Subject: Speedboats for a steering-control training basin

Hello,

We are equipping a marine training centre's outdoor basin. We need a radio-controlled electric speedboat with force-controlled steering: the stick must set the turning effort on the rudder, not its angle. Students learn to feel and tune that loop. The centre will take 50 boats a year.

The rudder should swing at least 30° each way, and effort control must hold over the whole swing. The boat should resist being knocked off its heading. The steering gear must stay in view while running, from the bank and from the centre's own action camera. That camera, in its waterproof housing, weighs 0.15 kg and is 72 mm wide. It hangs on the usual two fingers, each 3.2 mm thick, with an M5 screw, and must tilt at least 30° down towards the steering. Staff swap batteries between runs and don't want to re-aim it.

We need 4 m/s on flat water and 18 minutes at a full 90 W. The chargers on site are for 7.4 V lithium packs. The basin is fresh water, 80 m across, used from 0 to 45 °C, and everything gets wet. If the signal drops, the motor must stop. A holed boat must stay afloat for recovery.

Each boat travels in a case measuring 800 × 270 × 220 mm inside, camera fitted. Ready to run, it should weigh no more than 1.8 kg, because students lift it out at arm's length.

We are aiming at €650 a boat without camera and transmitter, and no more than €5,000 of one-off tooling.

We understand that you are a small-series model maker with machining, sheet work, plastics forming, printing, woodwork and electronics assembly in house, and that moulders, foundries, spring makers, platers and circuit-board houses supply you. Please propose a design.

Regards,
Project office, basin equipment

---

## What the basin asks of the boat

- **Energy:** 90 W for 18 min is 27 Wh, or 3.65 Ah at 7.4 V. A 5 Ah pack is drained to 27%; a 4 Ah pack would fall to 9%, too deep for lithium.
- **Rudder:** I size it at 5 m/s. The blade has about 1,280 mm², so ½ × 1000 × 5² × 0.00128 = 16 N at a lift coefficient of 1; I take 17 N. Acting 4.5 mm behind the stock, that is 0.08 N·m. Hard over in the propeller's race I estimate 0.13 N·m, or 29 N on the same lever.
- **Propeller:** 15 N of thrust from rest (estimate).

## Main choices

| Choice | Options | Outcome |
|---|---|---|
| Shells | Injection-moulded; glass laminate; formed ABS sheet | Moulds this long exceed €5,000. Laminate takes hours of hand work per shell, which €650 a boat doesn't leave room for. Formed sheet wins. |
| Sensing effort | Servo current; strain gauge on the stock; springs in series | Gear friction hides small efforts in the current. A 4 mm stock at 0.13 N·m strains only 140 µm/m in shear, on a wet, turning part. Springs turn the effort into 12° of twist. |
| Camera place | Foredeck; bridge over the battery | The foredeck is some 24 mm higher and leaves about 4 mm in the case. The bridge leaves 28 mm. |
| Drive | Geared; direct | A 550 motor meets the propeller's torque directly, without gears. |

## Feeling the rudder

Servo and rudder axes stand 40 mm apart. Two opposed springs join their arms at 19 mm radius. At 12° of twist each spring's length changes by 19 × sin 12° = 3.95 mm, so 2 × 1.7 N/mm × 3.95 × 18.6 = 0.25 N·m. They are fitted with 4.5 mm of stretch, so neither goes slack.

At 35° of rudder the levers shorten and full scale falls with cos² 35° to 0.17 N·m. The gyro's travel limit keeps the demand to 10° of twist, about 0.14 N·m there, against 0.13 needed.

A pushrod on equal 14 mm levers makes a sensor arm on the servo's axis copy the rudder's angle. Two magnets on it face a Hall sensor on the drive arm, which reads only the twist between them. A light spring takes up play in the rod's eyes. A peg between two pins limits the twist.

The servo gives 0.15 N·m rated and 0.45 stalled. Its potentiometer is disconnected and the Hall board's lead takes its place on the servo's driver board.

## Rudder and stops

The 4 mm stock runs in two acetal bushes. At the lower bush 29 N × 25 mm on 6.0 mm³ gives 121 MPa. Even soft 303 yields only at 190 MPa, and cold-drawn bar bears more; a 3 mm stock would leave only 0.5 mm of metal on each side of the blade's M2 screw. A finger between two pins stops the rudder at 35°.

## Motor to propeller

The shaft drops aft at 12°. Under way it needs 0.043 N·m at 13,000 rpm, 59 W; the motor is rated at 0.045. Starting takes 0.06 N·m for seconds, against 0.25 stalled.

The hull locates the stern tube while the motor stands on the deck. Slots in the motor mount therefore allow 1.1 mm up or down and 1.25 mm sideways. A floating sleeve on two hexagons couples the shafts and keeps thrust off the motor. A PTFE washer at the tube's aft end takes it; a second one, at the forward end, keeps the shaft from sliding aft.

Between its bushes the shaft has 127 mm free; its first whirl is near 28,000 rpm, over twice the running speed, so no middle bush is needed.

A slotted cover arches over the motor, its feet under the mount's four foot screws. It is PA12, 1.2 mm thick; aluminium would carry the mount's heat to the hand. If the mount is set more than 0.8 mm sideways, one of its cheeks bears on the cover, whose thin wall must give by up to 0.5 mm.

## Two shells and what floats them

The deck and its tub are one sheet, with a radio box aft and a motor bay forward. Four foam blocks under the foredeck give 0.77 l. I estimate 0.64 kg to be carried when flooded.

## Pieces at 50 boats a year

| Pieces | Material | Process and what it asks |
|---|---|---|
| Hull, deck | ABS | Vacuum-formed, routed; draft and round edges |
| Floats | Foam | Laser; flat slabs |
| Bearers, rudder block | Plywood | Laser, screw pilots drilled, varnished |
| Tray | Phenolic laminate | Routed; flat |
| Cross plate | ABS | Laser, bent hot; cements to the deck |
| Motor mount | Aluminium 5052 | Laser, bent; 2 mm radii |
| Propeller shaft, rudder stock | Stainless 303 | Turned, flats milled, ground |
| Stern tube; rudder tube | Stainless 304; brass | Tube stock, ends turned |
| Shaft and thrust bushes; rudder bushes | Phosphor bronze; acetal | Turned |
| Hubs, collars, sensor pivot | Brass | Turned, tapped where screwed; hexagons milled on the hubs, collars nickel-plated |
| Coupling sleeve | PA6 | Turned, broached |
| Skeg, saddle, propeller, blade, stop, lower tiller, motor cover | PA12 | Powder-printed; no tools for curved shapes |
| Upper tiller; drive and sensor arms | PA6; acetal | Milled, for close pin and pivot holes |
| Springs, pushrod; sensor cap | Stainless 304 | Wound or bent; laser |
| Hall board | FR4 | Etched, varnished |
| Tapes, pads | Fabric, foam | Laser |

Bought: motor, servo, gyro, 2.4 GHz receiver, speed controller, battery, camera mount, plugs, fuse, magnets, pins and screws.

## Leads

The battery's red lead passes a 20 A fuse. An XT60 pair is the isolator, and a 60 A controller covers the motor's 55 A stall. Its 5.5 V, 3 A regulator feeds receiver, gyro and servo (1.5 A stalled). The Hall board's lead hangs in a loop ahead of the servo, so it follows the arm.

## Building and servicing

1. Glue the rudder tube into the hull, then the deck, with motor bearers and floats, onto the hull. The deck's holes are wide of both tubes.
2. Slide in the stern tube with its skeg, centre it, and glue the saddle over it.
3. Fit the tray, then the greased shaft. Set the cover over the motor and start the foot screws through both. Shift the motor until the sleeve floats freely, then tighten.
4. Varnish the boards of receiver and gyro, with sockets, switches and trimmers masked, and grease their plugs. Fit the receiver first, since the sensor arm passes over it, then servo, sensor and rudder. Hook on the springs, then add propeller, the other electronics and the bridge.

The pack slides forward from under the bridge once its strap is open; the camera stays aimed. The propeller has 12 mm to unscrew in. With the blade, propeller and its lock nut off and the shaft hub's set screw loosened, the shaft draws out under the stock. A port tops up the tube's grease.

## Check against the brief

| Target | Verdict |
|---|---|
| Case 800 × 270 × 220 mm | Met: 697 × 235 × 192 mm |
| 1.8 kg | Estimate 1.6 kg; to be weighed |
| 4 m/s | To be tested; 13,000 rpm × 32 mm pitch is 6.9 m/s before slip |
| 18 min at 90 W, 7.4 V | Met by calculation at room temperature, 73% of the pack; to be tested at 0 °C, where a lithium pack gives less |
| Rudder 30° each way | Met, 35° |
| Effort control over the swing | 0.14 N·m against an estimated 0.13; thin, to be tested. A spring rate 10% low would use it up, so a stiffer pair has to be worked out |
| Holding heading | Gyro fitted; to be tested |
| Steering in view | Met for the camera, with the hatch open. Missed from far along the bank: the gear lies just below the side decks, so it shows only from close by. A flag on the upper tiller and one on the drive arm must rise above the side decks, to a height still to be worked out; will the centre accept them as the gear in view? |
| Camera mount, 30° down | Met, over 45° |
| Battery swap without re-aiming | Met |
| Motor stops on lost signal | Fail-safe in receiver and controller; to be tested on each boat |
| 80 m range | To be tested |
| Afloat when holed | To be tested; all the foam is forward, so she hangs stern down |
| 0 to 45 °C, wet | To be tested. The motor may run 40 K above the air, and the open hatch exposes the radio to spray. A slotted cover keeps hands off the motor, which can reach 85 °C; its cooling has to be tested. The cover's ends stay open for air and leads, so a finger can still reach in there, and the coupling aft of it turns bare at 13,000 rpm. Both need guards that let the air through. Receiver and gyro get varnished boards and greased plugs |
| €650, €5,000 tooling | Not costed: parts, hours and moulds have yet to be added up; formed shells, printed shapes, bought electronics and direct drive serve it |

Trade-offs and points still open: the motor has only 5% torque in hand under way, on an estimated load. That load must be measured, and the propeller's pitch cut if it exceeds the motor's 0.045 N·m. Propeller and rudder have no guard or kick-up; what a blow on the rudder does to stock and hull has to be calculated. The bare blades could cut students as they lift the boat out, and a finger-proof cage would drag more than that 5% allows. The isolator must therefore become a plug on deck that one hand can pull before lifting. That need is missed: the XT60 pair hangs loose in the hatch and takes two hands. Where its fixed half sits, how the leads get there and how hard it pulls with wet fingers have to be worked out. Formed walls average 1.2 mm but thin to about 0.7 mm in the deck's deepest corners. Each servo must be opened and resealed, each receiver and gyro opened and varnished. The thrust washers run at about 4.5 m/s, so their wear needs testing.

## Bare blades, bare coupling and hidden steering

The model that follows doesn't yet have the deck plug, the flags, the stiffer steering springs or the guards at the motor cover's ends and the coupling. All of them hold up its release, and the flags need the centre's answer first.

design.py (build123d, millimetres) builds the pieces and their assembly, and ends with product, the parts list, where each made piece names the folder of its shop programs. Its other words: bodies: what moves as one, the first standing still; joins: how the copies of a body hold; joints: a tree, each at 0 in the pose drawn; after: joints that move first; holds_by: the pair that keeps a setting, or hand, or load; stops: copies that meet at the end of a range; loops: pins that close a linkage; springs: their two ends; cables: drawn only; order: each copy with the way it comes from, and how far; show: about six seconds of the product at work; in_place: wound, tied or threaded where it sits; yearly: how many are made in a year; spec: the ratings, loads, sizes and flows of such a product; drives: what moves each axis; balances: it walks, flies, swims or balances. Part 1 of 3:

FILE: design.py
import functools
import math

from build123d import *


# x runs forward from the transom, y to port, z up from the rudder's tip.
UP, DOWN = (Align.CENTER, Align.CENTER, Align.MIN), (Align.CENTER, Align.CENTER, Align.MAX)
SIDES = (1, -1)

# ---- Deck. An outline is a list of corners (x, y, radius); of a symmetric one, the port half from aft.
WALL = 1.2  # the mean of the formed sheet, which thins to 0.7 in the deepest corners
DRAFT, EDGE_R = 5, 2.8
SHEER = [(0, 117, 7), (245, 117, 1500), (440, 108, 480), (575, 71, 550), (696, 7.5, 5)]
SKIRT_Z, FLANGE_Z, SKIRT_TRIM = 106, 112, 0.3  # the skirt is trimmed so far outside the sheer
SIDE_DECK = [(9, 110, 4), (245, 110, 1500), (439, 101, 480), (572, 64.5, 550), (688, 3.5, 3.5)]
HATCH_RECESS = [(9, 92, 4), (200, 92, 1200), (335, 88, 550), (421, 73, 3)]
CROWN_AT, CROWN_Z, CROWN_R, CAMBER_R = 220, 129.5, 8500, 700  # the deck is arched along and across
GUTTER = [(25, 97, 4), (340, 93, 200), (427, 78, 4)]
GUTTER_FROM, GUTTER_RISE = 60, 0.8  # it drains aft; degrees
COAMING, COAMING_Z = [(21, 87.5, 4), (200, 87.5, 1200), (334, 83.5, 550), (416.5, 69.5, 4)], 119
TUB, FLOOR_Z = [(36, 82, 4), (200, 82, 1200), (333, 78, 450), (383, 69.5, 3), (383, 42, 5), (411, 42, 3)], 73
AFT_RIB, AFT_RIB_Z, AFT_RIB_DRAFT = [(8, 45, 3), (15, 45, 3)], 116.5, 12
AFT_BLOCK, AFT_BLOCK_Z, AFT_BLOCK_DRAFT = (22.5, 29, 51, 81), 126, 25  # its top: from x, to x, from y, to y
BOX_AFT, BOX_FRONT, BOX_Y, BOX_WALL, BOX_Z = 50, 179, 75.5, 6.5, 108  # the radio box, outside
BOX_LEDGE_Z, BOX_FLOOR_Z, NOTCH_Z = 104, 81, 94
NOTCHES = [(-5, -17), (-31, -46)]  # for the leads, in its front wall
SERVO_WELL, SERVO_WELL_Z = [(72, 16, 10), (92, 30, 20), (167, 30, 7)], 62
CHANNEL, CHANNEL_Z = [(188, 20, 10), (401, 20, 10)], 55
TROUGH, TROUGH_Z = (188, 281, 28, 54), 67
STEP_Z, STEP_DRAFT = 84, 10
STEPS = [(287, 319, 45, 88), (310, 420, 39, STEP_Z), (316, 420, 62, 102)]  # from x, to x, inner y, top z
DECK_SLOT, DECK_HOLE_D = (211, 261, 10), 11  # wide of both tubes, which the hull locates; saddle and block close them
LID_HOLE_D = 2  # in the radio box's rim; they also vent the void between the shells
LID_HOLES = [*[(x, side * (BOX_Y - BOX_WALL / 2)) for x in (BOX_AFT + BOX_WALL / 2, BOX_FRONT - BOX_WALL / 2) for side in SIDES],
             (BOX_FRONT - BOX_WALL / 2, (NOTCHES[0][1] + NOTCHES[1][0]) / 2)]

# ---- Hull
HULL_TOP = [(8.5, 108.5, 6), (245, 108.5, 1500), (438, 99.7, 480), (571, 63, 550), (686, 3.5, 3.5)]
HULL_FOOT, FOOT_Z = [(12, 87, 7), (245, 87, 1200), (430, 80, 380), (560, 52, 450), (672, 3.5, 3.5)], 44  # where the sides would meet this level
HULL_RIM = 2.6  # its flange ends so far inside the sheer
BOTTOM = [(-10, 46, 15), (80, 46, 15), (170, 46, 15), (260, 46, 15), (350, 46, 16), (440, 47, 19),
          (520, 53, 24.5), (590, 65, 30), (650, 83, 34), (700, 106, 37)]  # x, height of the V's point, deadrise; 2 clear of the deck's channel
KEEL_R, CHINE_R, RAIL_R, PAD_Z = 6, 2.5, 2, 50.5  # the keel is flat aft
RAIL_ROWS = [(20, *BOTTOM[1][1:]), *BOTTOM[2:8]]
RAILS = [(42, 42, 42, 41, 37, 29, 18), (74, 74, 74, 72, 65, 51, 32)]  # y of the spray rails at these rows
RAIL_DROP = (-1, 2.2, 2.5, 2.5, 2.5, 2, -1)  # they run out at both ends
HULL_SLOT = (200, 241, 7.2)  # from x, to x, width: it locates the stern tube both ways
DRAIN_D, DRAIN_Y, DRAIN_Z = 8, 92, 97  # in a top corner of the transom: stood on its stern, the void between the shells runs dry
BUNG_HEAD_D, BUNG_HEAD_T, BUNG_GRIP, BUNG_L, BUNG_TAB = 12, 1.5, 0.4, 5, (6, 2, 5)
# Two layers each side, 0.77 l in all, against 0.64 kg: their own mass and what the flooded boat weighs in water. From x, to x, width aft, width forward.
BOW_FLOAT, LOWER_FLOAT = (432, 614, 82, 28), (418, 538, 68, 22)
FLOAT_T, FLOAT_INNER_Y, FLOAT_SAG = 25, 4, 1.1  # the upper layer's middle bends up by the sag as it is glued into the deck's arch
FLOAT_X, FLOAT_Y = (BOW_FLOAT[0] + BOW_FLOAT[1]) / 2, FLOAT_INNER_Y + BOW_FLOAT[2] / 2

# ---- Drive line. Stations run aft along the shaft from the motor's face.
MOTOR_X, MOTOR_Z, SHAFT_ANGLE = 328, 74, 12
LINE = Plane((MOTOR_X, 0, MOTOR_Z), x_dir=(0, -1, 0), z_dir=Vector(-1, 0, 0).rotate(Axis.Y, -SHAFT_ANGLE))
MOTOR_D, MOTOR_L, MOTOR_CAP, MOTOR_BOSS_D, MOTOR_BOSS_H = 35.8, 57, 7, 13, 4.5  # 550 can
MOTOR_SHAFT_D, MOTOR_SHAFT_L, MOTOR_FLAT, MOTOR_HOLES, MOTOR_TABS = 3.175, 13, 1.2, 25, 24
VENT_R, MOTOR_VENT_D, MOUNT_VENT_D = 12.5, 3.6, 4.5  # the motor's fan draws its air through four holes in the mount
MOUNT_T, MOUNT_BEND_R, MOUNT_FACE_R, MOUNT_BOSS_HOLE, MOUNT_HOLE = 2, 2, 17, 13.2, 3.4
MOUNT_SLOT = 2  # between the centres of the slots, upright in its face and athwartships in its feet: they set the motor in line with the glued stern tube
CHEEK_Y, CHEEK_LOW, CHEEK_HIGH = 19.8, 4.5, 14.5  # inner face; where it leaves the face plate, over the shaft
FOOT_FROM, FOOT_TO, FOOT_EDGE_Y = 8, 38, 35.5  # ahead of the motor's face
BEARER_L, BEARER_W, BEARER_T, BEARER_Y, PILOT_D, PILOT_L = 38, 14, 9, 30.5, 2, 7.2  # blind pilots keep the void between the shells shut
FOOT_HOLES = [(MOTOR_X + x, side * BEARER_Y) for x in (15, 31) for side in SIDES]
COVER_Y, COVER_TOP, COVER_R, COVER_T = 24.5, 20, 12.5, 1.2  # inside, about the shaft's line: clear of the motor wherever the slots let it go; past 0.8 sideways a cheek of the mount bears on the cover, which gives by less than 0.5
COVER_FROM, COVER_L = -58, 66  # it ends short of the leads at the terminals
COVER_SLOT, COVER_SLOTS_AT, COVER_PITCH = (36, 4), -32, 9  # too narrow for a finger
HUB_D, HUB_L, HUB_SCREW_AT = 9, 8, 4
HEX_AF, HEX_L, HEX_TURNED_D, HEX_PLAY = 6, 5, 7, 0.15  # a hexagon on each hub drives the sleeve; the play takes 0.5 of offset between the shafts
SET_SCREW_D, SET_SCREW_L = 2.5, 3  # M2.5, in hubs and collars
MOTOR_HUB_AT, MOTOR_HUB_BORE = 5.5, 3.2
SLEEVE_D, SLEEVE_L, SLEEVE_FLOAT, SLEEVE_SOCKET_L = 9.5, 24.4, 0.3, 6  # it floats between the hubs, so no thrust reaches the motor
SLEEVE_AT = MOTOR_HUB_AT + HUB_L + SLEEVE_FLOAT
SHAFT_HUB_AT = SLEEVE_AT + SLEEVE_L + SLEEVE_FLOAT + HUB_L  # its aft face
SHAFT_D, SHAFT_PLAY, SHAFT_FLAT, SHAFT_FLAT_L, SHAFT_THREAD_L = 4, 0.08, 1.5, 12, 10.5
THRUST_D, THRUST_T, END_PLAY = 9, 0.8, 0.2  # the aft washer bears on a flange of its own width: 0.3 MPa at 15 N
TUBE_D, TUBE_BORE, TUBE_MOUTH = 7, 6, 0.2  # stern tube and rudder tube
BUSH_L, BUSH_FLANGE, BUSH_PRESS = 8, 1.5, 0.06  # the seat is knurled
STERN_TUBE_AT, STERN_TUBE_L = SHAFT_HUB_AT + THRUST_T + END_PLAY + BUSH_FLANGE, 143
GREASE_AT, GREASE_HOLE_D = 88, 2.5  # the tube is packed with waterproof grease, which seals it and feeds both bushes; a syringe tops it up here
NUT_AT, NUT_T = STERN_TUBE_AT + STERN_TUBE_L + BUSH_FLANGE + THRUST_T, 2
PROP_AT = NUT_AT + NUT_T
SHAFT_AT, SHAFT_L = SHAFT_HUB_AT - 12.5, 170  # it ends 7.7 inside the propeller, which has 12 to unscrew in before the rudder
PROP_D, PROP_PITCH, PROP_HUB_D, PROP_HUB_L, PROP_TAIL = 29, 32, 10, 12, 5  # two blades, 0.037 N m at 13000 rpm under way; left-handed, so that it tightens on its thread ahead
PROP_BLADE = [(3.2, 9, 2.2), (6.5, 11, 1.7), (10, 12, 1.4), (12.7, 9, 1.2), (PROP_D / 2 - 0.1, 3, 1)]  # radius, chord, thickness
INSERT_D, INSERT_L, INSERT_GRIP = 5, 8, 0.08
SKEG_FROM, SKEG_TO, SKEG_W, SKEG_T, SKEG_WEB, SKEG_BOSS_D = 146, 254, 20, 2, 4, 10.6
SKEG_END = STERN_TUBE_AT + STERN_TUBE_L  # the thrust bush's flange stops on it
GLUE = 0.1  # the gap for it, round the tubes and over the skeg
SADDLE_AT, SADDLE_L, SADDLE_W = 56, 7, 14
SOLE_FROM, SOLE_TO, SOLE_W, SOLE_T, HOOD_AT, HOOD_L = 205, 278, 18, 1.5, 80, 55  # the saddle's sole and hood close the deck's slot
PORT_X, PORT_Z, PORT_BOSS_D = LINE.from_local_coords((0, TUBE_D / 2, GREASE_AT)).X, 67, 9  # the grease port
PORT_INSERT_D, PORT_INSERT_L, PORT_DEPTH, PORT_CHAMBER_L = 4, 4, 5.8, 9  # M3

# ---- Rudder
STOCK_X, STOCK_D, STOCK_PLAY, STOCK_FLAT, STOCK_FROM, STOCK_TO = 103, 4, 0.06, 1.5, 30, 119  # it ends above the shaft's line: with the blade off, the shaft draws out
STOCK_FOOT_FLAT_L, STOCK_HEAD_FLAT_L = 12, 18  # the stock is cold-drawn bar
BLADE_SCREW_D, BLADE_SCREW_L, BLADE_SCREW_HEAD_D, BLADE_SCREW_Y, BLADE_SCREW_Z = 2, 5, 4.5, 3.4, 36  # M2, draws the blade onto the foot's flat
RUDDER_SWING = 35
RUDDER_TUBE_L, RUDDER_FLANGE, RUDDER_FLANGE_D, RUDDER_BUSH_PRESS = 41.5, 1, 9, 0.08  # the lower flange stops on the keel; blade and tiller keep the bushes in
RUDDER_BUSH_BORE = 4.1  # it closes by the press
BLADE_TOP, BLADE_SOCKET_D, BLADE_LEVER = PAD_Z - RUDDER_FLANGE - 0.5, STOCK_D + 0.2, 4.5  # the flow's centre lies so far behind the stock, and centres the blade
BLADE = [(0, -9, 20, 2.6), (26, 4.3, 28, 7.2), (BLADE_TOP, 4.5, 29, 7.6)]  # z, nose ahead of the stock, chord, thickness
BLOCK_L, BLOCK_W = 30, 20
TILLER_Z = PAD_Z + RUDDER_TUBE_L + RUDDER_FLANGE
TILLER_HUB_D, TILLER_ROOT_W, TILLER_TIP_R, TILLER_T, LOWER_TILLER_H, UPPER_TILLER_REACH = 11, 8, 2.6, 4, 15, 16
COLLAR_D, COLLAR_H = 8, 5  # a collar is glued into each tiller, and its screw keys it
COLLAR_SEAT, SCREW_WAY = COLLAR_D + 0.1, SET_SCREW_D + 0.1
FINGER_W, FINGER_L, FINGER_H, STOP_R, STOP_PIN_D, STOP_T = 3, 10, 3, 8, 4, 3  # a finger between two pins limits the swing
KEY_D, KEY_L, KEY_R, KEY_PLAY = 3, 3, 7.5, 0.3  # a peg under the stop clocks it on the tray
STOP_ANGLE = RUDDER_SWING + math.degrees(math.asin((FINGER_W + STOP_PIN_D) / 2 / STOP_R))

# ---- Steering servo and force sensor
TRAY, TRAY_T = (61, 168, -65, 22), 4
TRAY_BEARER, TRAY_BEARERS = (80, 6, 1), [Location((64.5, -20, BOX_FLOOR_Z), (0, 0, 90)), Pos(124, -39, BOX_FLOOR_Z)]
TRAY_Z = BOX_FLOOR_Z + TRAY_BEARER[2] + TRAY_T
SERVO_X = 143
SERVO_L, SERVO_W, SERVO_EARS, SERVO_EAR_T, SERVO_HOLES = 22.8, 12.2, 32.3, 2.5, 27.8  # micro size
SERVO_UP, SERVO_DOWN, SERVO_MID, SERVO_COLLAR_D, SERVO_COLLAR_H = 6.8, 15.9, 5.3, 11.6, 4  # up and down from the tray's top
GROMMET, GROMMET_Z = (3, 5, 8), 70.5  # both leads leave the case's aft end here
SERVO_SHIFT, WINDOW_PLAY, WINDOW_R = 7, 0.25, 1.2  # the servo goes in so far to starboard, where a notch passes its leads, and slides home
SPLINE_D, SPLINE_ROOT_D, SPLINE_H, SPLINE_NOSE, SPLINE_TEETH = 4.8, 4.3, 3, 0.4, 21
SPLINE_TOP = TRAY_Z + SERVO_UP + SERVO_COLLAR_H + SPLINE_H
ARM_T, DISC_D, DRIVE_DISC_D, SOCKET_L, SOCKET_PLAY = 4, 20, 19, 2.6, 0.05
SOCKET_D = 4.4  # drilled, then broached for the 21-tooth spline; the chips go round the spline's nose
DRIVE_ARM_Z = SPLINE_TOP - SOCKET_L
SPRING_Y, SPRING_Z, SPRING_HOLE = 19, DRIVE_ARM_Z + ARM_T / 2, 2.5  # a spring's loop swivels freely in each eye
SPRING_D, SPRING_WIRE, SPRING_COILS, SPRING_STRETCH = 7, 1, 24, 4.5  # 1.7 N/mm; at full twist the pair gives 0.25 N m amidships and 0.17 at full rudder
RELIEF_X, RELIEF_Y, RELIEF_R = 4.7, 12.6, 3.5  # room in both arms for the coils at full swing
SPRING_L = SERVO_X - STOCK_X
BOARD_Z, BOARD_T, BOARD_HOLE = DRIVE_ARM_Z + ARM_T, 1, 2.2
PIVOT_D, PIVOT_PLAY, PIVOT_FOOT_D, PIVOT_FOOT_H, PIVOT_FLOAT = 4, 0.04, 5.5, 3.4, 0.3
PIVOT_L = PIVOT_FOOT_H + ARM_T + PIVOT_FLOAT
CAP_D, CAP_T = 14, 0.5  # keeps the sensor arm on, and its magnets and peg in
SENSOR_ARM_Z = BOARD_Z + BOARD_T + PIVOT_FOOT_H
POINTER_L = 36  # the sensor arm's long end
TWIST, PIN_D, PIN_L, PEG_L, PIN_R, PIN_PRESS = 12, 2, 8, 6, 7, 0.05  # a peg between two pins limits the twist
PIN_ANGLE = TWIST + 2 * math.degrees(math.asin(PIN_D / 2 / PIN_R))
STOP_PINS = [tuple(Vector(0, PIN_R).rotate(Axis.Z, side * PIN_ANGLE))[:2] for side in SIDES]
HALL_R, MAGNET_D, MAGNET_H, MAGNET_PRESS = 6.2, 3, 3, 0.05  # one north, one south: 18 mT and 1.1 V either way at full twist
MAGNETS = [(-HALL_R, side * 2.2) for side in SIDES]
ROD_D, ROD_HOLE, ROD_Y, ROD_BEND_R, ROD_EYE_L = 1.5, 1.55, -14, 2.25, 3  # its front leg stands on the floor of a blind eye
ROD_LEG = ROD_BEND_R + ROD_EYE_L
ROD_Z = SENSOR_ARM_Z + ARM_T + ROD_BEND_R
UPPER_TILLER_Z = ROD_Z + ROD_BEND_R
# A light spring opposite the pushrod keeps 0.4 N on its eyes and the pivot; it stays parallel to the rod, so it adds no torque.
BIAS_D, BIAS_WIRE, BIAS_COILS, BIAS_STRETCH = 2.8, 0.25, 80, 15
ANCHOR_IN, NECK_D, NECK_W, NECK_AT = PIN_L / 2, 1, 0.8, 6  # its loops lie in the necks of two pins, one under the upper tiller and one on the sensor arm
AFT_ANCHOR, FRONT_ANCHOR = Location((STOCK_X, -ROD_Y, UPPER_TILLER_Z + ANCHOR_IN), (180, 0, 0)), Pos(SERVO_X, -ROD_Y, SENSOR_ARM_Z + ARM_T - ANCHOR_IN)
BIAS_AFT, BIAS_FRONT = ((anchor * Pos(0, 0, NECK_AT)).position for anchor in (AFT_ANCHOR, FRONT_ANCHOR))

# ---- Radio, supply, tapes. A size is length, width, height.
TAPE_T, PAD_T = 1, 2
FOAM_PAD, GYRO_PAD, TROUGH_TAPE = (24, 15), (28, 28), (80, 8)
HATCH_TAPE, HATCH_TAPE_AT, STERN_TAPE = (28, 25), (399.5, 56.5), (8, 28)
RECEIVER_BEARER, RECEIVER_BEARER_AT = (94, 22, 4), (119, 44)  # the sensor arm passes 2.6 over the receiver
RECEIVER, RECEIVER_AT = (52, 37.5, 16), (120, 48, BOX_FLOOR_Z + RECEIVER_BEARER[2] + PAD_T)
PLUG, PLUG_IN, SOCKETS_Y = (14, 2.6, 8), 5, (9, 1, -2.5)  # three-pin servo plug, 2.54 pitch
GYRO, GYRO_AT = (27, 27, 19), (144.5, -45, TRAY_Z + PAD_T)
CONTROLLER, CONTROLLER_AT = (29, 19, 11), (350, -48, STEP_Z + PAD_T)
CAPACITOR_D, CAPACITOR_L = 10, 15
PLATE_X, PLATE_L, PLATE_W, PLATE_T = 210.5, 48, 150, 3  # a bridge on the tub's floor; the pack slides in under it from ahead
PLATE_BEND_R, PLATE_FOOT_Y, PAD_SQUEEZE, PLATE_PAD_X = 3, 57, 0.6, 15  # its legs turn in to feet, on which two foam pads press the pack
BATTERY, BATTERY_AT = (46, 135, 22), (PLATE_X, 0, FLOOR_Z + PLATE_T)  # under the cross plate
PLATE_Z = BATTERY_AT[2] + BATTERY[2] + PAD_T - PAD_SQUEEZE
STRAP_W, STRAP_T, STRAP_Z, STRAP_LAP, STRAP_PLAY = 12, 1, 89, 100, 0.5  # a belt round pack and legs, in notches of the legs; its lap holds 100 N
FUSE, FUSE_AT = (20, 10, 18), Location((255, 54, 100), (0, 0, 25)) * Rot(0, -50, 0)  # in the battery's red lead, behind the camera
XT60, XT60_SLEEVE, XT60_AT = (24, 15.6, 8.2), 4, Location((351, 35, 113), (0, 0, -66))  # the pair, mated
BALANCE_PLUG, BALANCE_AT = (6, 10, 4), Location((295, 58, 117), (0, 0, 15))  # JST-XH
SWITCH, SWITCH_X, SWITCH_Z = (14, 6, 7), 258, 86  # on the tub's starboard wall, out of the pack's way
LEAD_SLEEVE, LEAD_SLEEVE_T, LEAD_SLEEVE_AT = (8, 7.2, 2.4), 0.4, (281, -29.5, FLOOR_Z + 1.3)  # binds the controller's two thin leads
AERIAL_D, AERIAL_IN = 1.15, 3  # two coaxial leads, on ways measured from the receiver's foot
AFT_AERIAL = [(-RECEIVER[0] / 2, 4, 11), (-48, -5.5, 13), (-58, -35.5, 9), (-59, -75.5, 5), (-57, -98, 5), (-49, -106, 6), (-35, -106, 6)]
FRONT_AERIAL = [(RECEIVER[0] / 2, 14.5, 13), (42, 17.5, 19), (64, 23.5, 28), (90, 31, 34)]
JOINER, JOINER_AT = (25, 8, 4), (108, -57, TRAY_Z)

# ---- Camera, about its pivot
PIVOT_X, PIVOT_Z, CAMERA_TILT, TILT_RANGE = 221, 119, 10, (-46, 88)
CAMERA = Location((PIVOT_X, 0, PIVOT_Z), (0, -CAMERA_TILT, 0))
BASE_Z = PLATE_Z + PLATE_T
KNUCKLE_T, KNUCKLE_R = 3.2, 7.5  # action-camera fingers, M5
HOUSING_W, HOUSING_H, HOUSING_LOW, HOUSING_R, HOUSING_WALL = 72, 55, 11.5, 10, 3
HOUSING_FACE, HOUSING_SEAM, HOUSING_BACK = -17, 9, 15
HOUSING_MID, HOUSING_TOP = HOUSING_LOW + HOUSING_H / 2, HOUSING_LOW + HOUSING_H
LENS_Y, LENS_Z, LENS_FRAME, LENS_L, WINDOW_D, WINDOW_T = -16, 46, 35, 10, 28, 1.5
LENS_SCREWS = [(LENS_Y + u * 13.5, LENS_Z + v * 13.5) for u in SIDES for v in SIDES]
BUTTONS = [Pos(-3, 19, HOUSING_TOP), Location((HOUSING_FACE, 19, HOUSING_LOW + 14), (0, -90, 0)), Location((-3, -HOUSING_W / 2, HOUSING_LOW + 16), (90, 0, 0))]
LATCH_STUDS, STEM_D = [Pos(0, y, HOUSING_TOP) for y in (-20, -3)], 3
HINGE_Y, HINGE_L, HINGE_R = 22, 3, 2.2  # of the door
BODY, BODY_X = (21, 59, 41), HOUSING_FACE + HOUSING_WALL + 1
KNOB_D, KNOB_L, KNOB_STEM = 21, 14, 19


# ---- Shells
def both_sides(half):
    """A whole outline, anticlockwise, from its port half."""
    return [(x, -y, r) for x, y, r in half] + half[::-1]


def flipped(corners):
    return [(x, -y, r) for x, y, r in corners[::-1]]


def pair(corners):
    return corners, flipped(corners)


def oblong(x0, x1, y0, y1, r=3):
    return [(x0, y0, r), (x1, y0, r), (x1, y1, r), (x0, y1, r)]


def outline(corners, z=0, grow=0, least=1):
    """The face inside anticlockwise corners (x, y, radius), its sides moved out by grow."""
    points, radii = [], []
    for before, here, after in zip(corners[-1:] + corners[:-1], corners, corners[1:] + corners[:1]):
        a, b = ((Vector(q[:2]) - Vector(p[:2])).normalized() for p, q in ((before, here), (here, after)))
        points.append(Vector(*here[:2]) + Vector(a.Y + b.Y, -a.X - b.X) * (grow / (1 + a.dot(b))))
        radii.append(max(here[2] + math.copysign(1, a.cross(b).Z) * grow, least))
    with BuildSketch(Plane.XY.offset(z)) as sketch:
        with BuildLine():
            FilletPolyline(*points, radius=radii, close=True)
        make_face()
    return sketch.sketch.face()


def tan(degrees):
    return math.tan(math.radians(degrees))


def mound(corners, top, bottom, t, draft=DRAFT, r=EDGE_R):
    """A drafted boss with a rounded top, t under the sheet's upper face."""
    with BuildPart() as boss:
        loft([outline(corners, z, (top - z) * tan(draft) - t * math.hypot(1, tan(draft))) for z in (bottom, top - t)], ruled=True)
        if r:
            fillet(boss.faces().sort_by(Axis.Z)[-1].edges(), r - t)
    return boss.part


def hollow(corners, top, floor, t, draft=DRAFT, r=EDGE_R):
    """The room of a drafted pocket with a rounded floor, t under the sheet's upper face."""
    with BuildPart() as room:
        loft([outline(corners, z, (z - top) * tan(draft) + t * math.hypot(1, tan(draft)), r + t + 0.7) for z in (floor - t, top + 0.5)], ruled=True)
        fillet(room.faces().sort_by(Axis.Z)[0].edges(), r + t)
    return room.part


def rim(part, z):
    """The newest edges at height z."""
    level = [e for e in part.edges(Select.LAST) if abs(e.bounding_box().min.Z - z) < 1e-3 and e.bounding_box().size.Z < 1e-3]
    return sorted(level, key=lambda e: tuple(e @ 0.5))


def side_decks(t):
    """Side decks and foredeck: an arched horseshoe round the hatch."""
    port = SIDE_DECK[::-1] + HATCH_RECESS
    axis = Axis((CROWN_AT, 0, CROWN_Z - CROWN_R), (0, 1, 0))
    with BuildPart() as decks:
        loft([outline(port + flipped(port), z, (COAMING_Z - z) * tan(DRAFT) - t) for z in (SKIRT_Z + 1, CROWN_Z + 1)], ruled=True)
        with BuildSketch(Plane.YZ.offset(CROWN_AT), mode=Mode.PRIVATE) as camber:
            with Locations((0, CROWN_Z - CAMBER_R)):
                Circle(CAMBER_R - t)
        revolve(camber.sketch.rotate(axis, -2), axis, 6, mode=Mode.INTERSECT)
        fillet(decks.faces().sort_by(Axis.Z)[-1].edges(), EDGE_R - t)
    return decks.part


def gutter_floor(t):
    """The slope between coaming and side decks."""
    with BuildPart() as floor:
        extrude(outline(both_sides(GUTTER), SKIRT_Z + 1), CROWN_Z - SKIRT_Z)
        split(bisect_by=Plane((GUTTER_FROM, 0, FLANGE_Z - t), z_dir=(-tan(GUTTER_RISE), 0, 1)), keep=Keep.BOTTOM)
    return floor.part


def radio_box(t):
    """Its walls, the ledge round them and its floor, as bosses that stand in the tub."""
    aft, front, side = BOX_AFT + BOX_WALL, BOX_FRONT - BOX_WALL, BOX_Y - BOX_WALL
    (port_end, block_port), (block_starboard, starboard_end) = NOTCHES
    outer = [(BOX_FRONT, port_end, 3), (BOX_FRONT, BOX_Y, 3), (BOX_AFT, BOX_Y, 3), (BOX_AFT, -BOX_Y, 3), (BOX_FRONT, -BOX_Y, 3), (BOX_FRONT, starboard_end, 3)]
    inner = [(front, starboard_end, 3), (front, -side, 4), (aft, -side, 4), (aft, side, 4), (front, side, 4), (front, port_end, 3)]
    ledge = [(aft - 2, side + 2, 4), (BOX_FRONT - 1, side + 2, 3), (BOX_FRONT - 1, BOX_Y + 12, 3), (BOX_AFT - 20, BOX_Y + 12, 3)]
    low = FLOOR_Z - 3
    return [mound(oblong(BOX_AFT, BOX_FRONT - 2, -BOX_Y, BOX_Y), BOX_FLOOR_Z, low, t, r=0),
            mound(outer + inner, BOX_Z, low, t),
            mound(ledge + flipped(ledge), BOX_LEDGE_Z, low, t),
            mound(oblong(front, BOX_FRONT, block_starboard, block_port, 3), BOX_Z, low, t),
            mound(oblong(front, BOX_FRONT, starboard_end - 8, port_end + 8, 3), NOTCH_Z, low, t)]


def tub_room(t):
    """The room in the tub: a channel for the shaft, two troughs, steps that follow the hull's V, and the radio box."""
    steps = [(oblong(x0, x1, y, BOX_Y + 12, 4), top) for x0, x1, y, top in STEPS]
    with BuildPart() as room:
        add(hollow(both_sides(TUB), COAMING_Z, FLOOR_Z, t))
        add([hollow(both_sides(CHANNEL), FLOOR_Z, CHANNEL_Z, t, r=6), *[hollow(trough, FLOOR_Z, TROUGH_Z, t) for trough in pair(oblong(*TROUGH, 5))]])
        fillet(rim(room, FLOOR_Z - t), EDGE_R - t)
        add([mound(corners, top, FLOOR_Z - 0.5 - t, t, STEP_DRAFT, 3) for step, top in steps for corners in pair(step)], mode=Mode.SUBTRACT)
        add(radio_box(t), mode=Mode.SUBTRACT)
        add(hollow(both_sides(SERVO_WELL), BOX_FLOOR_Z, SERVO_WELL_Z, t, r=4))
        fillet(rim(room, BOX_FLOOR_Z - t), EDGE_R - t)
    return room.part


@functools.cache
def deck_form(t):
    """All that lies under the deck's upper face (t = 0) or under its underside (t = WALL)."""
    with BuildPart() as form:
        add(mound(both_sides(SHEER), FLANGE_Z, SKIRT_Z - t, t, r=3))
        extrude(outline(both_sides(SHEER), SKIRT_Z - WALL, SKIRT_TRIM), CROWN_Z - SKIRT_Z, mode=Mode.INTERSECT)
        extrude(outline(both_sides(GUTTER), SKIRT_Z + 1, t + 1), CHANNEL_Z - SKIRT_Z - 6 - t)
        add([side_decks(t), gutter_floor(t), mound(both_sides(COAMING), COAMING_Z, SKIRT_Z + 2, t), mound(both_sides(AFT_RIB), AFT_RIB_Z, SKIRT_Z + 2, t, AFT_RIB_DRAFT)])
        add(tub_room(t), mode=Mode.SUBTRACT)
        fillet(rim(form, COAMING_Z - t), EDGE_R - t)
        add([mound(corners, AFT_BLOCK_Z, FLANGE_Z - 2, t, AFT_BLOCK_DRAFT) for corners in pair(oblong(*AFT_BLOCK, 3))])
    return form.part


def bottom_section(x, z, deadrise, climb, t):
    """All that lies above the V at station x, t inside the hull's outer face."""
    point = z + t * math.hypot(1, tan(deadrise), climb)
    with BuildSketch(Plane.YZ.offset(x)) as section:
        with BuildLine():
            vee = FilletPolyline((-120, point + 120 * tan(deadrise)), (0, point), (120, point + 120 * tan(deadrise)), radius=KEEL_R - t)
            Polyline(vee @ 1, (120, 220), (-120, 220), vee @ 0)
        make_face()
    return section.sketch


def rail_section(x, y, point, deadrise, drop, t):
    """A spray rail's flat underside and outer wall, at y on the V."""
    z = point + y * tan(deadrise) - drop + t
    with BuildSketch(Plane.YZ.offset(x)) as section:
        with BuildLine():
            step = FilletPolyline((y - 14, z), (y - t, z), (y - t + 8 * tan(20), z + 8), radius=RAIL_R - t)
            Polyline(step @ 1, (y - 14, z + 8), step @ 0)
        make_face()
    return section.sketch


@functools.cache
def hull_form(t):
    """All that lies inside the hull's outer face (t = 0) or its inner face (t = WALL), up to the flange."""
    top = FLANGE_Z - WALL
    rows = [(*row, (after[1] - before[1]) / (after[0] - before[0])) for before, row, after in zip(BOTTOM[:1] + BOTTOM, BOTTOM, BOTTOM[1:] + BOTTOM[-1:])]
    with BuildPart() as form:
        loft([outline(both_sides(corners), z, -t * 1.04) for corners, z in ((HULL_FOOT, FOOT_Z), (HULL_TOP, top))], ruled=True)
        loft([bottom_section(*row, t) for row in rows], mode=Mode.INTERSECT)
        fillet(form.edges(Select.NEW), CHINE_R - t)
        for across in RAILS:
            sections = [rail_section(x, y, point, deadrise, drop, t) for (x, point, deadrise), y, drop in zip(RAIL_ROWS, across, RAIL_DROP)]
            rail = loft(sections, mode=Mode.PRIVATE)
            add([rail, mirror(rail, Plane.XZ, mode=Mode.PRIVATE)])
        split(bisect_by=Plane.XY.offset(PAD_Z + t))
    return form.part


def tube_slot(x0, x1, width, z):
    with BuildPart() as slot:
        with BuildSketch(Plane.XY.offset(z + 1)):
            with Locations(((x0 + x1) / 2, 0)):
                SlotOverall(x1 - x0, width)
        extrude(amount=-WALL - 2)
    return slot.part


def drain_place():
    """On the transom's outer face, z outward."""
    lean = (HULL_FOOT[0][0] - HULL_TOP[0][0]) / (FLANGE_Z - WALL - FOOT_Z)
    return Location(Plane((HULL_FOOT[0][0] - lean * (DRAIN_Z - FOOT_Z), DRAIN_Y, DRAIN_Z), x_dir=(0, 1, 0), z_dir=(-1, 0, -lean)))


def make_hull():
    top = FLANGE_Z - WALL
    with BuildPart() as hull:
        add(hull_form(0))
        extrude(outline(both_sides(SHEER), top, -HULL_RIM), -WALL)
        fillet([e for e in hull.edges(Select.NEW) if abs(e.center().Z - top + WALL) < 1e-3], 1)
        add(hull_form(WALL), mode=Mode.SUBTRACT)
        fillet(hull.faces().sort_by(Axis.Z)[-1].inner_wires()[0].edges(), 1 + WALL)
        add(tube_slot(*HULL_SLOT, PAD_Z + WALL), mode=Mode.SUBTRACT)
        with Locations((STOCK_X, 0, PAD_Z)):
            Cylinder(TUBE_D / 2 + GLUE, 6, mode=Mode.SUBTRACT)
        with Locations(drain_place()):
            Cylinder(DRAIN_D / 2, 6, mode=Mode.SUBTRACT)
    return hull.part


def make_deck():
    with BuildPart() as holes:
        add(tube_slot(*DECK_SLOT, CHANNEL_Z))
        with Locations((STOCK_X, 0, SERVO_WELL_Z)):
            Cylinder(DECK_HOLE_D / 2, 6)
        with Locations(*[(x, y, BOX_Z) for x, y in LID_HOLES]):
            Cylinder(LID_HOLE_D / 2, 5)
        with Locations(*[(x, y, FLOOR_Z) for x, y in FOOT_HOLES]):
            Cylinder(MOUNT_HOLE / 2, 6)
    with BuildPart() as deck:
        add(deck_form(0))
        add([deck_form(WALL), holes.part], mode=Mode.SUBTRACT)
    return deck.part


def foam_float(aft, front, aft_w, front_w):
    """Its straight side lies along the centreline; turned over, it fits to starboard."""
    with BuildPart() as slab:
        extrude(outline([(aft - FLOAT_X, 0, 5), (front - FLOAT_X, 0, 5), (front - FLOAT_X, front_w, 5), (aft - FLOAT_X, aft_w, 5)]), FLOAT_T)
    return slab.part


def make_bow_float():
    return foam_float(*BOW_FLOAT)


def make_lower_float():
    return foam_float(*LOWER_FLOAT)


def flat_piece(length, width, thickness, r=1.5, holes=(), d=0):
    """A rounded oblong cut from sheet."""
    with BuildPart() as piece:
        with BuildSketch():
            RectangleRounded(length, width, r)
            for at in holes:
                with Locations(at):
                    Circle(d / 2, mode=Mode.SUBTRACT)
        extrude(amount=thickness)
    return piece.part


BEARER_X = sum(x for x, _ in FOOT_HOLES) / len(FOOT_HOLES)
BEARER_HOLES = [(x - BEARER_X, 0) for x, y in FOOT_HOLES if y > 0]


def make_mount_bearer():
    with BuildPart() as bearer:
        add(flat_piece(BEARER_L, BEARER_W, BEARER_T))
        with Locations(*[(x, y, BEARER_T) for x, y in BEARER_HOLES]):
            Hole(PILOT_D / 2, PILOT_L)
    return bearer.part


def make_rudder_block():
    return flat_piece(BLOCK_L, BLOCK_W, BEARER_T, holes=[(0, 0)], d=TUBE_D + 2 * GLUE)


def make_tray_bearer():
    return flat_piece(*TRAY_BEARER)


def make_receiver_bearer():
    return flat_piece(*RECEIVER_BEARER)


def make_cross_plate():
    """Bent hot; its underside lies on z = 0."""
    inside = PLATE_Z - FLOOR_Z - PLATE_T
    with BuildPart() as plate:
        with BuildSketch(Plane.YZ):
            with Locations((0, -inside / 2)):
                RectangleRounded(PLATE_W, inside + 2 * PLATE_T, PLATE_BEND_R + PLATE_T)
                RectangleRounded(PLATE_W - 2 * PLATE_T, inside, PLATE_BEND_R, mode=Mode.SUBTRACT)
            with Locations((0, -inside)):
                Rectangle(2 * PLATE_FOOT_Y, inside, mode=Mode.SUBTRACT)
        extrude(amount=PLATE_L / 2, both=True)
        with Locations(*[(side * (BATTERY[0] + PLATE_T) / 2, 0, STRAP_Z - PLATE_Z) for side in SIDES]):
            Box(PLATE_T, PLATE_W + 2, STRAP_W + STRAP_PLAY, mode=Mode.SUBTRACT)
    return plate.part


def make_foam_pad():
    return flat_piece(*FOAM_PAD, PAD_T)


def make_gyro_pad():
    return flat_piece(*GYRO_PAD, PAD_T)


def make_trough_tape():
    return flat_piece(*TROUGH_TAPE, TAPE_T)


def make_hatch_tape():
    return flat_piece(*HATCH_TAPE, TAPE_T)


def make_stern_tape():
    return flat_piece(*STERN_TAPE, TAPE_T)


SERVO_SCREWS = [(SERVO_X + SERVO_MID + side * SERVO_HOLES / 2, 0) for side in SIDES]
SERVO_AFT = SERVO_X + SERVO_MID - SERVO_L / 2


def servo_window():
    """Wider than the case to starboard, with a notch aft that passes the leads beside the screw."""
    aft, front, side = SERVO_AFT - WINDOW_PLAY, SERVO_AFT + SERVO_L + WINDOW_PLAY, SERVO_W / 2 + WINDOW_PLAY
    notch_x, notch_y = aft - GROMMET[0] - 2, GROMMET[1] / 2 - SERVO_SHIFT + 1
    return [(x, y, WINDOW_R) for x, y in ((notch_x, -side - SERVO_SHIFT), (front, -side - SERVO_SHIFT), (front, side), (aft, side), (aft, notch_y), (notch_x, notch_y))]


def make_tray():
    with BuildPart() as tray:
        extrude(outline(oblong(*TRAY)), TRAY_T)
        with BuildSketch():
            add(outline(servo_window()))
            with Locations(*SERVO_SCREWS):
                Circle(1)  # M2
            with Locations((STOCK_X, 0)):
                Circle(TUBE_D / 2 + GLUE)
            with Locations((STOCK_X - KEY_R, 0)):
                Circle((KEY_D + KEY_PLAY) / 2)
        extrude(amount=TRAY_T, mode=Mode.SUBTRACT)
    return tray.part


# ---- Drive line
def turned(profile):
    """A round piece along z from its half section, as points (diameter, z)."""
    with BuildPart() as piece:
        with BuildSketch(Plane.XZ):
            with BuildLine():
                Polyline(*[(d / 2, z) for d, z in profile], close=True)
            make_face()
        revolve(axis=Axis.Z)
    return piece.part


def mount_cheek():
    """The flat of a cheek as points (x, z) from the middle of the motor's face."""
    low, high = (Vector(0, 0, v).rotate(Axis.Y, -SHAFT_ANGLE) + Vector(MOUNT_BEND_R, 0, 0).rotate(Axis.Y, -SHAFT_ANGLE) for v in (CHEEK_LOW, CHEEK_HIGH))
    fold = FLOOR_Z - MOTOR_Z + MOUNT_T + MOUNT_BEND_R
    return [(low.X, low.Z), (FOOT_FROM - 2, low.Z), (FOOT_FROM, fold + 1), (FOOT_FROM, fold), (FOOT_TO, fold), (FOOT_TO, high.Z - 3), (FOOT_TO - 3, high.Z), (high.X, high.Z)]


def mount_face():
    """The plate that the motor is screwed to, about the shaft."""
    edge = CHEEK_Y - MOUNT_BEND_R
    half = [(MOUNT_FACE_R, 0), (MOUNT_FACE_R, CHEEK_LOW), (edge, CHEEK_LOW), (edge, CHEEK_HIGH), (MOUNT_FACE_R - 2, CHEEK_HIGH), (7, MOUNT_FACE_R + 1)]
    with BuildSketch() as face:
        with BuildLine():
            Polyline(*half, *[(-u, v) for u, v in half[::-1]])
            CenterArc((0, 0), MOUNT_FACE_R, 180, 180)
        make_face()
        SlotCenterToCenter(MOUNT_SLOT, MOUNT_BOSS_HOLE, rotation=90, mode=Mode.SUBTRACT)
        with GridLocations(MOTOR_HOLES, 0, 2, 1):
            SlotCenterToCenter(MOUNT_SLOT, MOUNT_HOLE, rotation=90, mode=Mode.SUBTRACT)
        with PolarLocations(VENT_R, 4, 45):
            Circle(MOUNT_VENT_D / 2, mode=Mode.SUBTRACT)
    return face.sketch


def make_motor_mount():
    face = Plane((0, 0, 0), x_dir=LINE.x_dir, z_dir=LINE.z_dir)
    outer_r, foot_z = MOUNT_BEND_R + MOUNT_T, FLOOR_Z - MOTOR_Z
    with BuildPart() as side:
        with BuildSketch(Plane(face.y_dir * CHEEK_LOW, x_dir=(0, 1, 0), z_dir=face.y_dir)):
            with Locations((CHEEK_Y - MOUNT_BEND_R, -MOUNT_BEND_R)):
                Circle(outer_r)
                Circle(MOUNT_BEND_R, mode=Mode.SUBTRACT)
                Rectangle(outer_r, outer_r, align=Align.MIN, mode=Mode.INTERSECT)
        extrude(amount=CHEEK_HIGH - CHEEK_LOW)
        with BuildSketch(Plane.XZ.offset(-CHEEK_Y)):
            Polygon(*mount_cheek(), align=None)
        extrude(amount=MOUNT_T, dir=(0, 1, 0))
        with BuildSketch(Plane.YZ.offset(FOOT_FROM)):
            with Locations((CHEEK_Y + outer_r, foot_z + outer_r)):
                Circle(outer_r)
                Circle(MOUNT_BEND_R, mode=Mode.SUBTRACT)
                Rectangle(outer_r, outer_r, align=Align.MAX, mode=Mode.INTERSECT)
        extrude(amount=FOOT_TO - FOOT_FROM)
        with BuildSketch(Plane.XY.offset(foot_z)) as foot:
            with Locations((FOOT_FROM, CHEEK_Y + outer_r)):
                Rectangle(FOOT_TO - FOOT_FROM, FOOT_EDGE_Y - CHEEK_Y - outer_r, align=Align.MIN)
            fillet(foot.vertices().group_by(Axis.Y)[-1], 2)
            with Locations(*[(x - MOTOR_X, y) for x, y in FOOT_HOLES if y > 0]):
                SlotCenterToCenter(MOUNT_SLOT, MOUNT_HOLE, rotation=90, mode=Mode.SUBTRACT)
        extrude(amount=MOUNT_T)
    with BuildPart() as mount:
        with BuildSketch(face):
            add(mount_face())
        extrude(amount=MOUNT_T)
        add(side.part)
        mirror(side.part, Plane.XZ)
    return mount.part


def make_motor_cover():
    """Keeps hands off the hot motor; its feet lie on the mount's, under the same screws."""
    foot_z, foot_w = FLOOR_Z + MOUNT_T, FOOT_EDGE_Y - COVER_Y
    with BuildPart() as cover:
        with BuildSketch(LINE.offset(COVER_FROM)):
            with Locations((0, COVER_TOP + COVER_T)):
                RectangleRounded(2 * (COVER_Y + COVER_T), 3 * COVER_Y, COVER_R + COVER_T, align=(Align.CENTER, Align.MAX))
            with Locations((0, COVER_TOP)):
                RectangleRounded(2 * COVER_Y, 3 * COVER_Y, COVER_R, align=(Align.CENTER, Align.MAX), mode=Mode.SUBTRACT)
        extrude(amount=COVER_L)
        split(bisect_by=Plane.XY.offset(foot_z))
        with Locations(*[(MOTOR_X + (FOOT_FROM + FOOT_TO) / 2, side * (COVER_Y + foot_w / 2), foot_z) for side in SIDES]):
            Box(FOOT_TO - FOOT_FROM, foot_w, COVER_T, align=UP)
        with Locations(*[(x, y, foot_z) for x, y in FOOT_HOLES]):
            Cylinder(MOUNT_HOLE / 2, 4 * COVER_T, mode=Mode.SUBTRACT)
        with BuildSketch(Plane(LINE.origin, x_dir=LINE.z_dir, z_dir=LINE.y_dir)):
            with Locations((COVER_SLOTS_AT, 0)):
                with GridLocations(COVER_PITCH, 0, 5, 1):
                    SlotOverall(*COVER_SLOT, rotation=90)
        extrude(amount=COVER_TOP + 5, mode=Mode.SUBTRACT)
    return cover.part


HUB_OUTSIDE = [(HUB_D - 0.6, 0), (HUB_D, 0.3), (HUB_D, HUB_L), (HEX_TURNED_D, HUB_L), (HEX_TURNED_D, HUB_L + HEX_L - 0.8), (HEX_TURNED_D - 1.6, HUB_L + HEX_L)]
SLEEVE_OUTSIDE = [(SLEEVE_D - 0.6, 0), (SLEEVE_D, 0.3), (SLEEVE_D, SLEEVE_L - 0.3), (SLEEVE_D - 0.6, SLEEVE_L)]
SLEEVE_BORE, SLEEVE_SOCKET_AF = HEX_AF, HEX_AF + HEX_PLAY


def hexagon(flats):
    with BuildSketch() as sketch:
        RegularPolygon(flats / 2, 6, major_radius=False)
    return sketch.sketch


def coupling_hub(bore):
    with BuildPart() as hub:
        add(turned([*HUB_OUTSIDE, (bore, HUB_L + HEX_L), (bore, 0.3), (bore + 0.6, 0)]))
        with BuildSketch(Plane.XY.offset(HUB_L)):
            Circle(HUB_D)
            add(hexagon(HEX_AF), mode=Mode.SUBTRACT)
        extrude(amount=HEX_L, mode=Mode.SUBTRACT)
        with Locations(Location((0, 0, HUB_SCREW_AT), (-90, 0, 0))):
            Cylinder(SET_SCREW_D / 2, HUB_D, align=UP, mode=Mode.SUBTRACT)
    return hub.part


def make_motor_hub():
    return coupling_hub(MOTOR_HUB_BORE)


def make_shaft_hub():
    return coupling_hub(SHAFT_D)


def make_coupling_sleeve():
    with BuildPart() as sleeve:
        add(turned([*SLEEVE_OUTSIDE, (SLEEVE_BORE, SLEEVE_L), (SLEEVE_BORE, 0)]))
        with BuildSketch(Plane.XY, Plane.XY.offset(SLEEVE_L - SLEEVE_SOCKET_L)):
            add(hexagon(SLEEVE_SOCKET_AF))
        extrude(amount=SLEEVE_SOCKET_L, mode=Mode.SUBTRACT)
    return sleeve.part


def make_propeller_shaft():
    run, thread_at = SHAFT_D - SHAFT_PLAY, SHAFT_L - SHAFT_THREAD_L
    with BuildPart() as shaft:
        add(turned([(0, 0), (SHAFT_D - 0.8, 0), (run, 0.4), (run, thread_at), (SHAFT_D, thread_at), (SHAFT_D, SHAFT_L - 0.5), (SHAFT_D - 1, SHAFT_L), (0, SHAFT_L)]))  # M4 aft
        with Locations((0, SHAFT_FLAT, 0)):
            Box(SHAFT_D, SHAFT_D, SHAFT_FLAT_L, align=(Align.CENTER, Align.MIN, Align.MIN), mode=Mode.SUBTRACT)
    return shaft.part


def bushed_tube(length):
    with BuildPart() as tube:
        Cylinder(TUBE_D / 2, length, align=UP)
        Hole(TUBE_BORE / 2)
        chamfer(tube.edges().filter_by(GeomType.CIRCLE).group_by(SortBy.RADIUS)[0], TUBE_MOUTH)
    return tube.part


def make_stern_tube():
    with BuildPart() as tube:
        add(bushed_tube(STERN_TUBE_L))
        with Locations(Location((0, 0, GREASE_AT - STERN_TUBE_AT), (-90, 0, 0))):
            Cylinder(GREASE_HOLE_D / 2, TUBE_D, align=UP, mode=Mode.SUBTRACT)
    return tube.part


def bush_outside(flange_d, flange, press):
    seat = TUBE_BORE + press
    return [(flange_d, 0), (flange_d, flange), (seat, flange), (seat, flange + BUSH_L - 0.6), (seat - 0.4, flange + BUSH_L)]


def bush(bore, flange_d, flange, press):
    return turned([*bush_outside(flange_d, flange, press), (bore, flange + BUSH_L), (bore, 0.3), (bore + 0.6, 0)])


def make_shaft_bush():
    """Its flange passes through skeg, hull and saddle with the tube."""
    return bush(SHAFT_D, TUBE_D, BUSH_FLANGE, BUSH_PRESS)


def make_thrust_bush():
    return bush(SHAFT_D, THRUST_D, BUSH_FLANGE, BUSH_PRESS)


def make_propeller():
    end = PROP_HUB_L + PROP_TAIL
    with BuildPart() as blade:
        for radius, chord, thickness in PROP_BLADE:
            with BuildSketch(Plane((0, radius, PROP_HUB_L / 2), x_dir=(2 * math.pi * radius, 0, PROP_PITCH), z_dir=(0, 1, 0))):
                Ellipse(chord / 2, thickness / 2)
        loft()
    with BuildPart() as propeller:
        with BuildSketch(Plane.XZ):
            with BuildLine():
                Polyline((0, end), (0, 0), (PROP_HUB_D / 2, 0), (PROP_HUB_D / 2, PROP_HUB_L))
                TangentArc((PROP_HUB_D / 2, PROP_HUB_L), (0.8, end), tangent=(0, 1))
                Line((0.8, end), (0, end))
            make_face()
        revolve(axis=Axis.Z)
        with PolarLocations(0, 2):
            add(blade.part)
        Cylinder((INSERT_D - INSERT_GRIP) / 2, PROP_HUB_L - 1, align=UP, mode=Mode.SUBTRACT)
    return propeller.part


def make_skeg():
    """Closes the slot in the keel and carries the stern tube."""
    end = LINE.from_local_coords((0, 0, SKEG_END - 2))
    with BuildPart() as skeg:
        with BuildSketch(LINE.offset(SKEG_END)):
            Circle(SKEG_BOSS_D / 2)
        extrude(amount=80 - SKEG_END)
        chamfer(skeg.faces().sort_by(Axis.X)[0].edges(), 0.6)
        with BuildSketch(Plane.XZ):
            Polygon((end.X, end.Z), (HULL_SLOT[0] + 12, PAD_Z - 1), (SKEG_FROM + 4, PAD_Z - 1), align=None)
        extrude(amount=SKEG_WEB / 2, both=True)
        split(bisect_by=Plane.XY.offset(PAD_Z - 0.5), keep=Keep.BOTTOM)
        with BuildSketch(Plane.XY.offset(PAD_Z - GLUE)):
            with Locations(((SKEG_FROM + SKEG_TO) / 2, 0)):
                SlotOverall(SKEG_TO - SKEG_FROM, SKEG_W)
        extrude(amount=-SKEG_T)
        with BuildSketch(LINE):
            Circle(TUBE_D / 2 + GLUE)
        extrude(amount=SKEG_END, mode=Mode.SUBTRACT)
    return skeg.part


def make_tube_saddle():
    """Slides down the stern tube until its sole meets the channel's floor; it closes the deck's slot and carries the grease port."""
    with BuildPart() as saddle:
        with BuildSketch(LINE.offset(SADDLE_AT - SADDLE_L / 2)):
            Polygon((-SADDLE_W / 2 - 2, -12), (SADDLE_W / 2 + 2, -12), (SKEG_BOSS_D / 2, 0), (-SKEG_BOSS_D / 2, 0), align=None)
        extrude(amount=SADDLE_L)
        with BuildSketch(LINE.offset(HOOD_AT)):
            Circle(SKEG_BOSS_D / 2)
        extrude(amount=HOOD_L)
        with BuildSketch(Plane.XY.offset(CHANNEL_Z)):
            with Locations(((SOLE_FROM + SOLE_TO) / 2, 0)):
                RectangleRounded(SOLE_TO - SOLE_FROM, SOLE_W, 4)
        extrude(amount=SOLE_T)
        with Locations((PORT_X, 0, CHANNEL_Z)):
            Cylinder(PORT_BOSS_D / 2, PORT_Z - CHANNEL_Z, align=UP)
        split(bisect_by=Plane.XY.offset(CHANNEL_Z))
        with BuildSketch(LINE):
            Circle(TUBE_D / 2 + GLUE)
        extrude(amount=SKEG_END, mode=Mode.SUBTRACT)
        with BuildSketch(LINE.offset(GREASE_AT)):
            Rectangle(GREASE_HOLE_D + 1, TUBE_D / 2 + 0.7, align=(Align.CENTER, Align.MIN))
        extrude(amount=PORT_CHAMBER_L / 2, both=True, mode=Mode.SUBTRACT)  # meets the tube's hole wherever the saddle comes to rest
        with Locations((PORT_X, 0, PORT_Z)):
            CounterBoreHole(GREASE_HOLE_D / 2, (PORT_INSERT_D - INSERT_GRIP) / 2, PORT_DEPTH)
    return saddle.part


# ---- Rudder
def make_rudder_tube():
    return bushed_tube(RUDDER_TUBE_L)


def make_rudder_bush():
    return bush(RUDDER_BUSH_BORE, RUDDER_FLANGE_D, RUDDER_FLANGE, RUDDER_BUSH_PRESS)


def make_rudder_stock():
    run, length = STOCK_D - STOCK_PLAY, STOCK_TO - STOCK_FROM
    with BuildPart() as stock:
        add(turned([(0, 0), (run - 0.6, 0), (run, 0.3), (run, length - 0.3), (run - 0.6, length), (0, length)]))
        with Locations((-STOCK_FLAT, 0, length)):
            Box(STOCK_D, STOCK_D, STOCK_HEAD_FLAT_L, align=(Align.MAX, Align.CENTER, Align.MAX), mode=Mode.SUBTRACT)
        with Locations((0, STOCK_FLAT, 0)):
            Box(STOCK_D, STOCK_D, STOCK_FOOT_FLAT_L, align=(Align.CENTER, Align.MIN, Align.MIN), mode=Mode.SUBTRACT)
        with Locations(Location((0, 0, BLADE_SCREW_Z - STOCK_FROM), (-90, 0, 0))):
            Hole(BLADE_SCREW_D / 2)
    return stock.part

def make_rudder_blade():
    with BuildPart() as blade:
        for z, nose, chord, thickness in BLADE:
            full, tail = nose - 0.25 * chord, nose - chord
            with BuildSketch(Plane.XY.offset(z)):
                with BuildLine():
                    for side in SIDES:
                        Bezier((nose, 0), (nose, side * thickness / 3), (nose - 0.1 * chord, side * thickness / 2), (full, side * thickness / 2))
                        Bezier((full, side * thickness / 2), (nose - 0.6 * chord, side * thickness / 2), (tail, side * 0.45))
                    Line((tail, 0.45), (tail, -0.45))
                make_face()
        loft()
        with BuildSketch(Plane.XY.offset(STOCK_FROM - 0.5)):
            Circle(BLADE_SOCKET_D / 2)
            with Locations((0, STOCK_FLAT)):
                Rectangle(STOCK_D, STOCK_D, align=(Align.CENTER, Align.MIN), mode=Mode.SUBTRACT)
        extrude(amount=STOCK_FOOT_FLAT_L, mode=Mode.SUBTRACT)  # keyed on the stock's flat
        with Locations((0, 0, BLADE_TOP)):
            CounterSinkHole(BLADE_SOCKET_D / 2, BLADE_SOCKET_D / 2 + 0.3, BLADE_TOP - STOCK_FROM - STOCK_FOOT_FLAT_L + 0.5, 90)
        with Locations(Location((0, BLADE_SCREW_Y, BLADE_SCREW_Z), (-90, 0, 0))):
            CounterSinkHole(BLADE_SCREW_D / 2 + 0.1, BLADE_SCREW_HEAD_D / 2, BLADE_SCREW_Y, 90)
    return blade.part


def make_rudder_stop():
    pins = [tuple(Vector(-STOP_R, 0).rotate(Axis.Z, side * STOP_ANGLE))[:2] for side in SIDES]
    with BuildPart() as stop:
        extrude(outline(both_sides([(-10, 14, 3), (6.5, 5.5, 4)])), STOP_T)
        Hole(TUBE_D / 2 + GLUE)
        with Locations((-KEY_R, 0)):
            Cylinder(KEY_D / 2, KEY_L, align=DOWN)
        chamfer(stop.edges().group_by(Axis.Z)[0], 0.4)
        with Locations(*pins):
            Cylinder(STOP_PIN_D / 2, TILLER_Z + FINGER_H - TRAY_Z, align=UP)
            Cylinder(STOP_PIN_D / 2 + 1, TILLER_Z - 0.5 - TRAY_Z, align=UP)
    return stop.part


def arms(root_w, *tips):
    """Tapered arms along y with round ends; tips are (y, radius)."""
    with BuildSketch() as sketch:
        for y, r in tips:
            with BuildLine():
                Polyline((r, y), (root_w / 2, 0), (-root_w / 2, 0), (-r, y))
                TangentArc((-r, y), (r, y), tangent=(root_w / 2 - r, y))
            make_face()
    return sketch.sketch


def arm_outline(disc_d, root_w, *tips):
    with BuildSketch() as sketch:
        Circle(disc_d / 2)
        add(arms(root_w, *tips))
        fillet([v for v in sketch.vertices() if abs(math.hypot(v.X, v.Y) - disc_d / 2) < 1e-3 and abs(v.Y) > 1], 3)
    return sketch.sketch


def make_lower_tiller():
    with BuildPart() as tiller:
        Cylinder(TILLER_HUB_D / 2, LOWER_TILLER_H, align=UP)
        with BuildSketch(Plane.XY.offset(SPRING_Z - TILLER_T / 2 - TILLER_Z)):
            add(arms(TILLER_ROOT_W, *[(side * SPRING_Y, TILLER_TIP_R) for side in SIDES]))
            with GridLocations(0, 2 * SPRING_Y, 1, 2):
                Circle(SPRING_HOLE / 2, mode=Mode.SUBTRACT)
            with Locations(*[(RELIEF_X, side * RELIEF_Y) for side in SIDES]):
                Circle(RELIEF_R, mode=Mode.SUBTRACT)
        extrude(amount=TILLER_T)
        with Locations((-STOCK_D, 0, 0)):
            Box(FINGER_L - STOCK_D, FINGER_W, FINGER_H + 1, align=(Align.MAX, Align.CENTER, Align.MIN))
        with Locations((0, 0, LOWER_TILLER_H)):
            CounterBoreHole(STOCK_D / 2 + 0.1, COLLAR_SEAT / 2, COLLAR_H)
        with Locations(Location((0, 0, LOWER_TILLER_H - COLLAR_H / 2), (0, -90, 0))):
            Cylinder(SCREW_WAY / 2, TILLER_HUB_D, align=UP, mode=Mode.SUBTRACT)
    return tiller.part


def make_upper_tiller():
    with BuildPart() as tiller:
        extrude(arm_outline(TILLER_HUB_D, TILLER_ROOT_W, *[(side * UPPER_TILLER_REACH, TILLER_TIP_R) for side in SIDES]), COLLAR_H)
        Hole(COLLAR_SEAT / 2)
        with Locations((0, ROD_Y)):
            Hole(ROD_HOLE / 2)
        with Locations((0, -ROD_Y)):
            Hole((PIN_D - PIN_PRESS) / 2)  # for the spring anchor
        with Locations(Location((0, 0, COLLAR_H / 2), (0, -90, 0))):
            Cylinder(SCREW_WAY / 2, TILLER_HUB_D, align=UP, mode=Mode.SUBTRACT)
    return tiller.part


COLLAR_OUTSIDE = [(COLLAR_D - 0.6, 0), (COLLAR_D, 0.3), (COLLAR_D, COLLAR_H - 0.3), (COLLAR_D - 0.6, COLLAR_H)]


def make_collar():
    with BuildPart() as collar:
        add(turned([*COLLAR_OUTSIDE, (STOCK_D, COLLAR_H), (STOCK_D, 0)]))
        with Locations(Location((0, 0, COLLAR_H / 2), (0, -90, 0))):
            Cylinder(SET_SCREW_D / 2, COLLAR_D, align=UP, mode=Mode.SUBTRACT)
    return collar.part


# ---- Force sensor
def serration(play=0):
    """The corners of the servo's spline."""
    return [tuple(Vector(((SPLINE_ROOT_D if k % 2 else SPLINE_D) + play) / 2, 0).rotate(Axis.Z, k * 180 / SPLINE_TEETH))[:2] for k in range(2 * SPLINE_TEETH)]


def make_drive_arm():
    with BuildPart() as arm:
        extrude(arm_outline(DRIVE_DISC_D, 10, (SPRING_Y, 2.8), (-SPRING_Y, 2.8)), ARM_T)
        with Locations(*[(-RELIEF_X, side * RELIEF_Y) for side in SIDES]):
            Hole(RELIEF_R)
        Cylinder(SOCKET_D / 2, SOCKET_L, align=UP, mode=Mode.SUBTRACT)
        with BuildSketch():
            Polygon(*serration(SOCKET_PLAY), align=None)
        extrude(amount=SOCKET_L - SPLINE_NOSE, mode=Mode.SUBTRACT)
        Hole(BOARD_HOLE / 2)
        with GridLocations(0, 2 * SPRING_Y, 1, 2):
            Hole(SPRING_HOLE / 2)
        with Locations(*STOP_PINS):
            Hole((PIN_D - PIN_PRESS) / 2)
    return arm.part
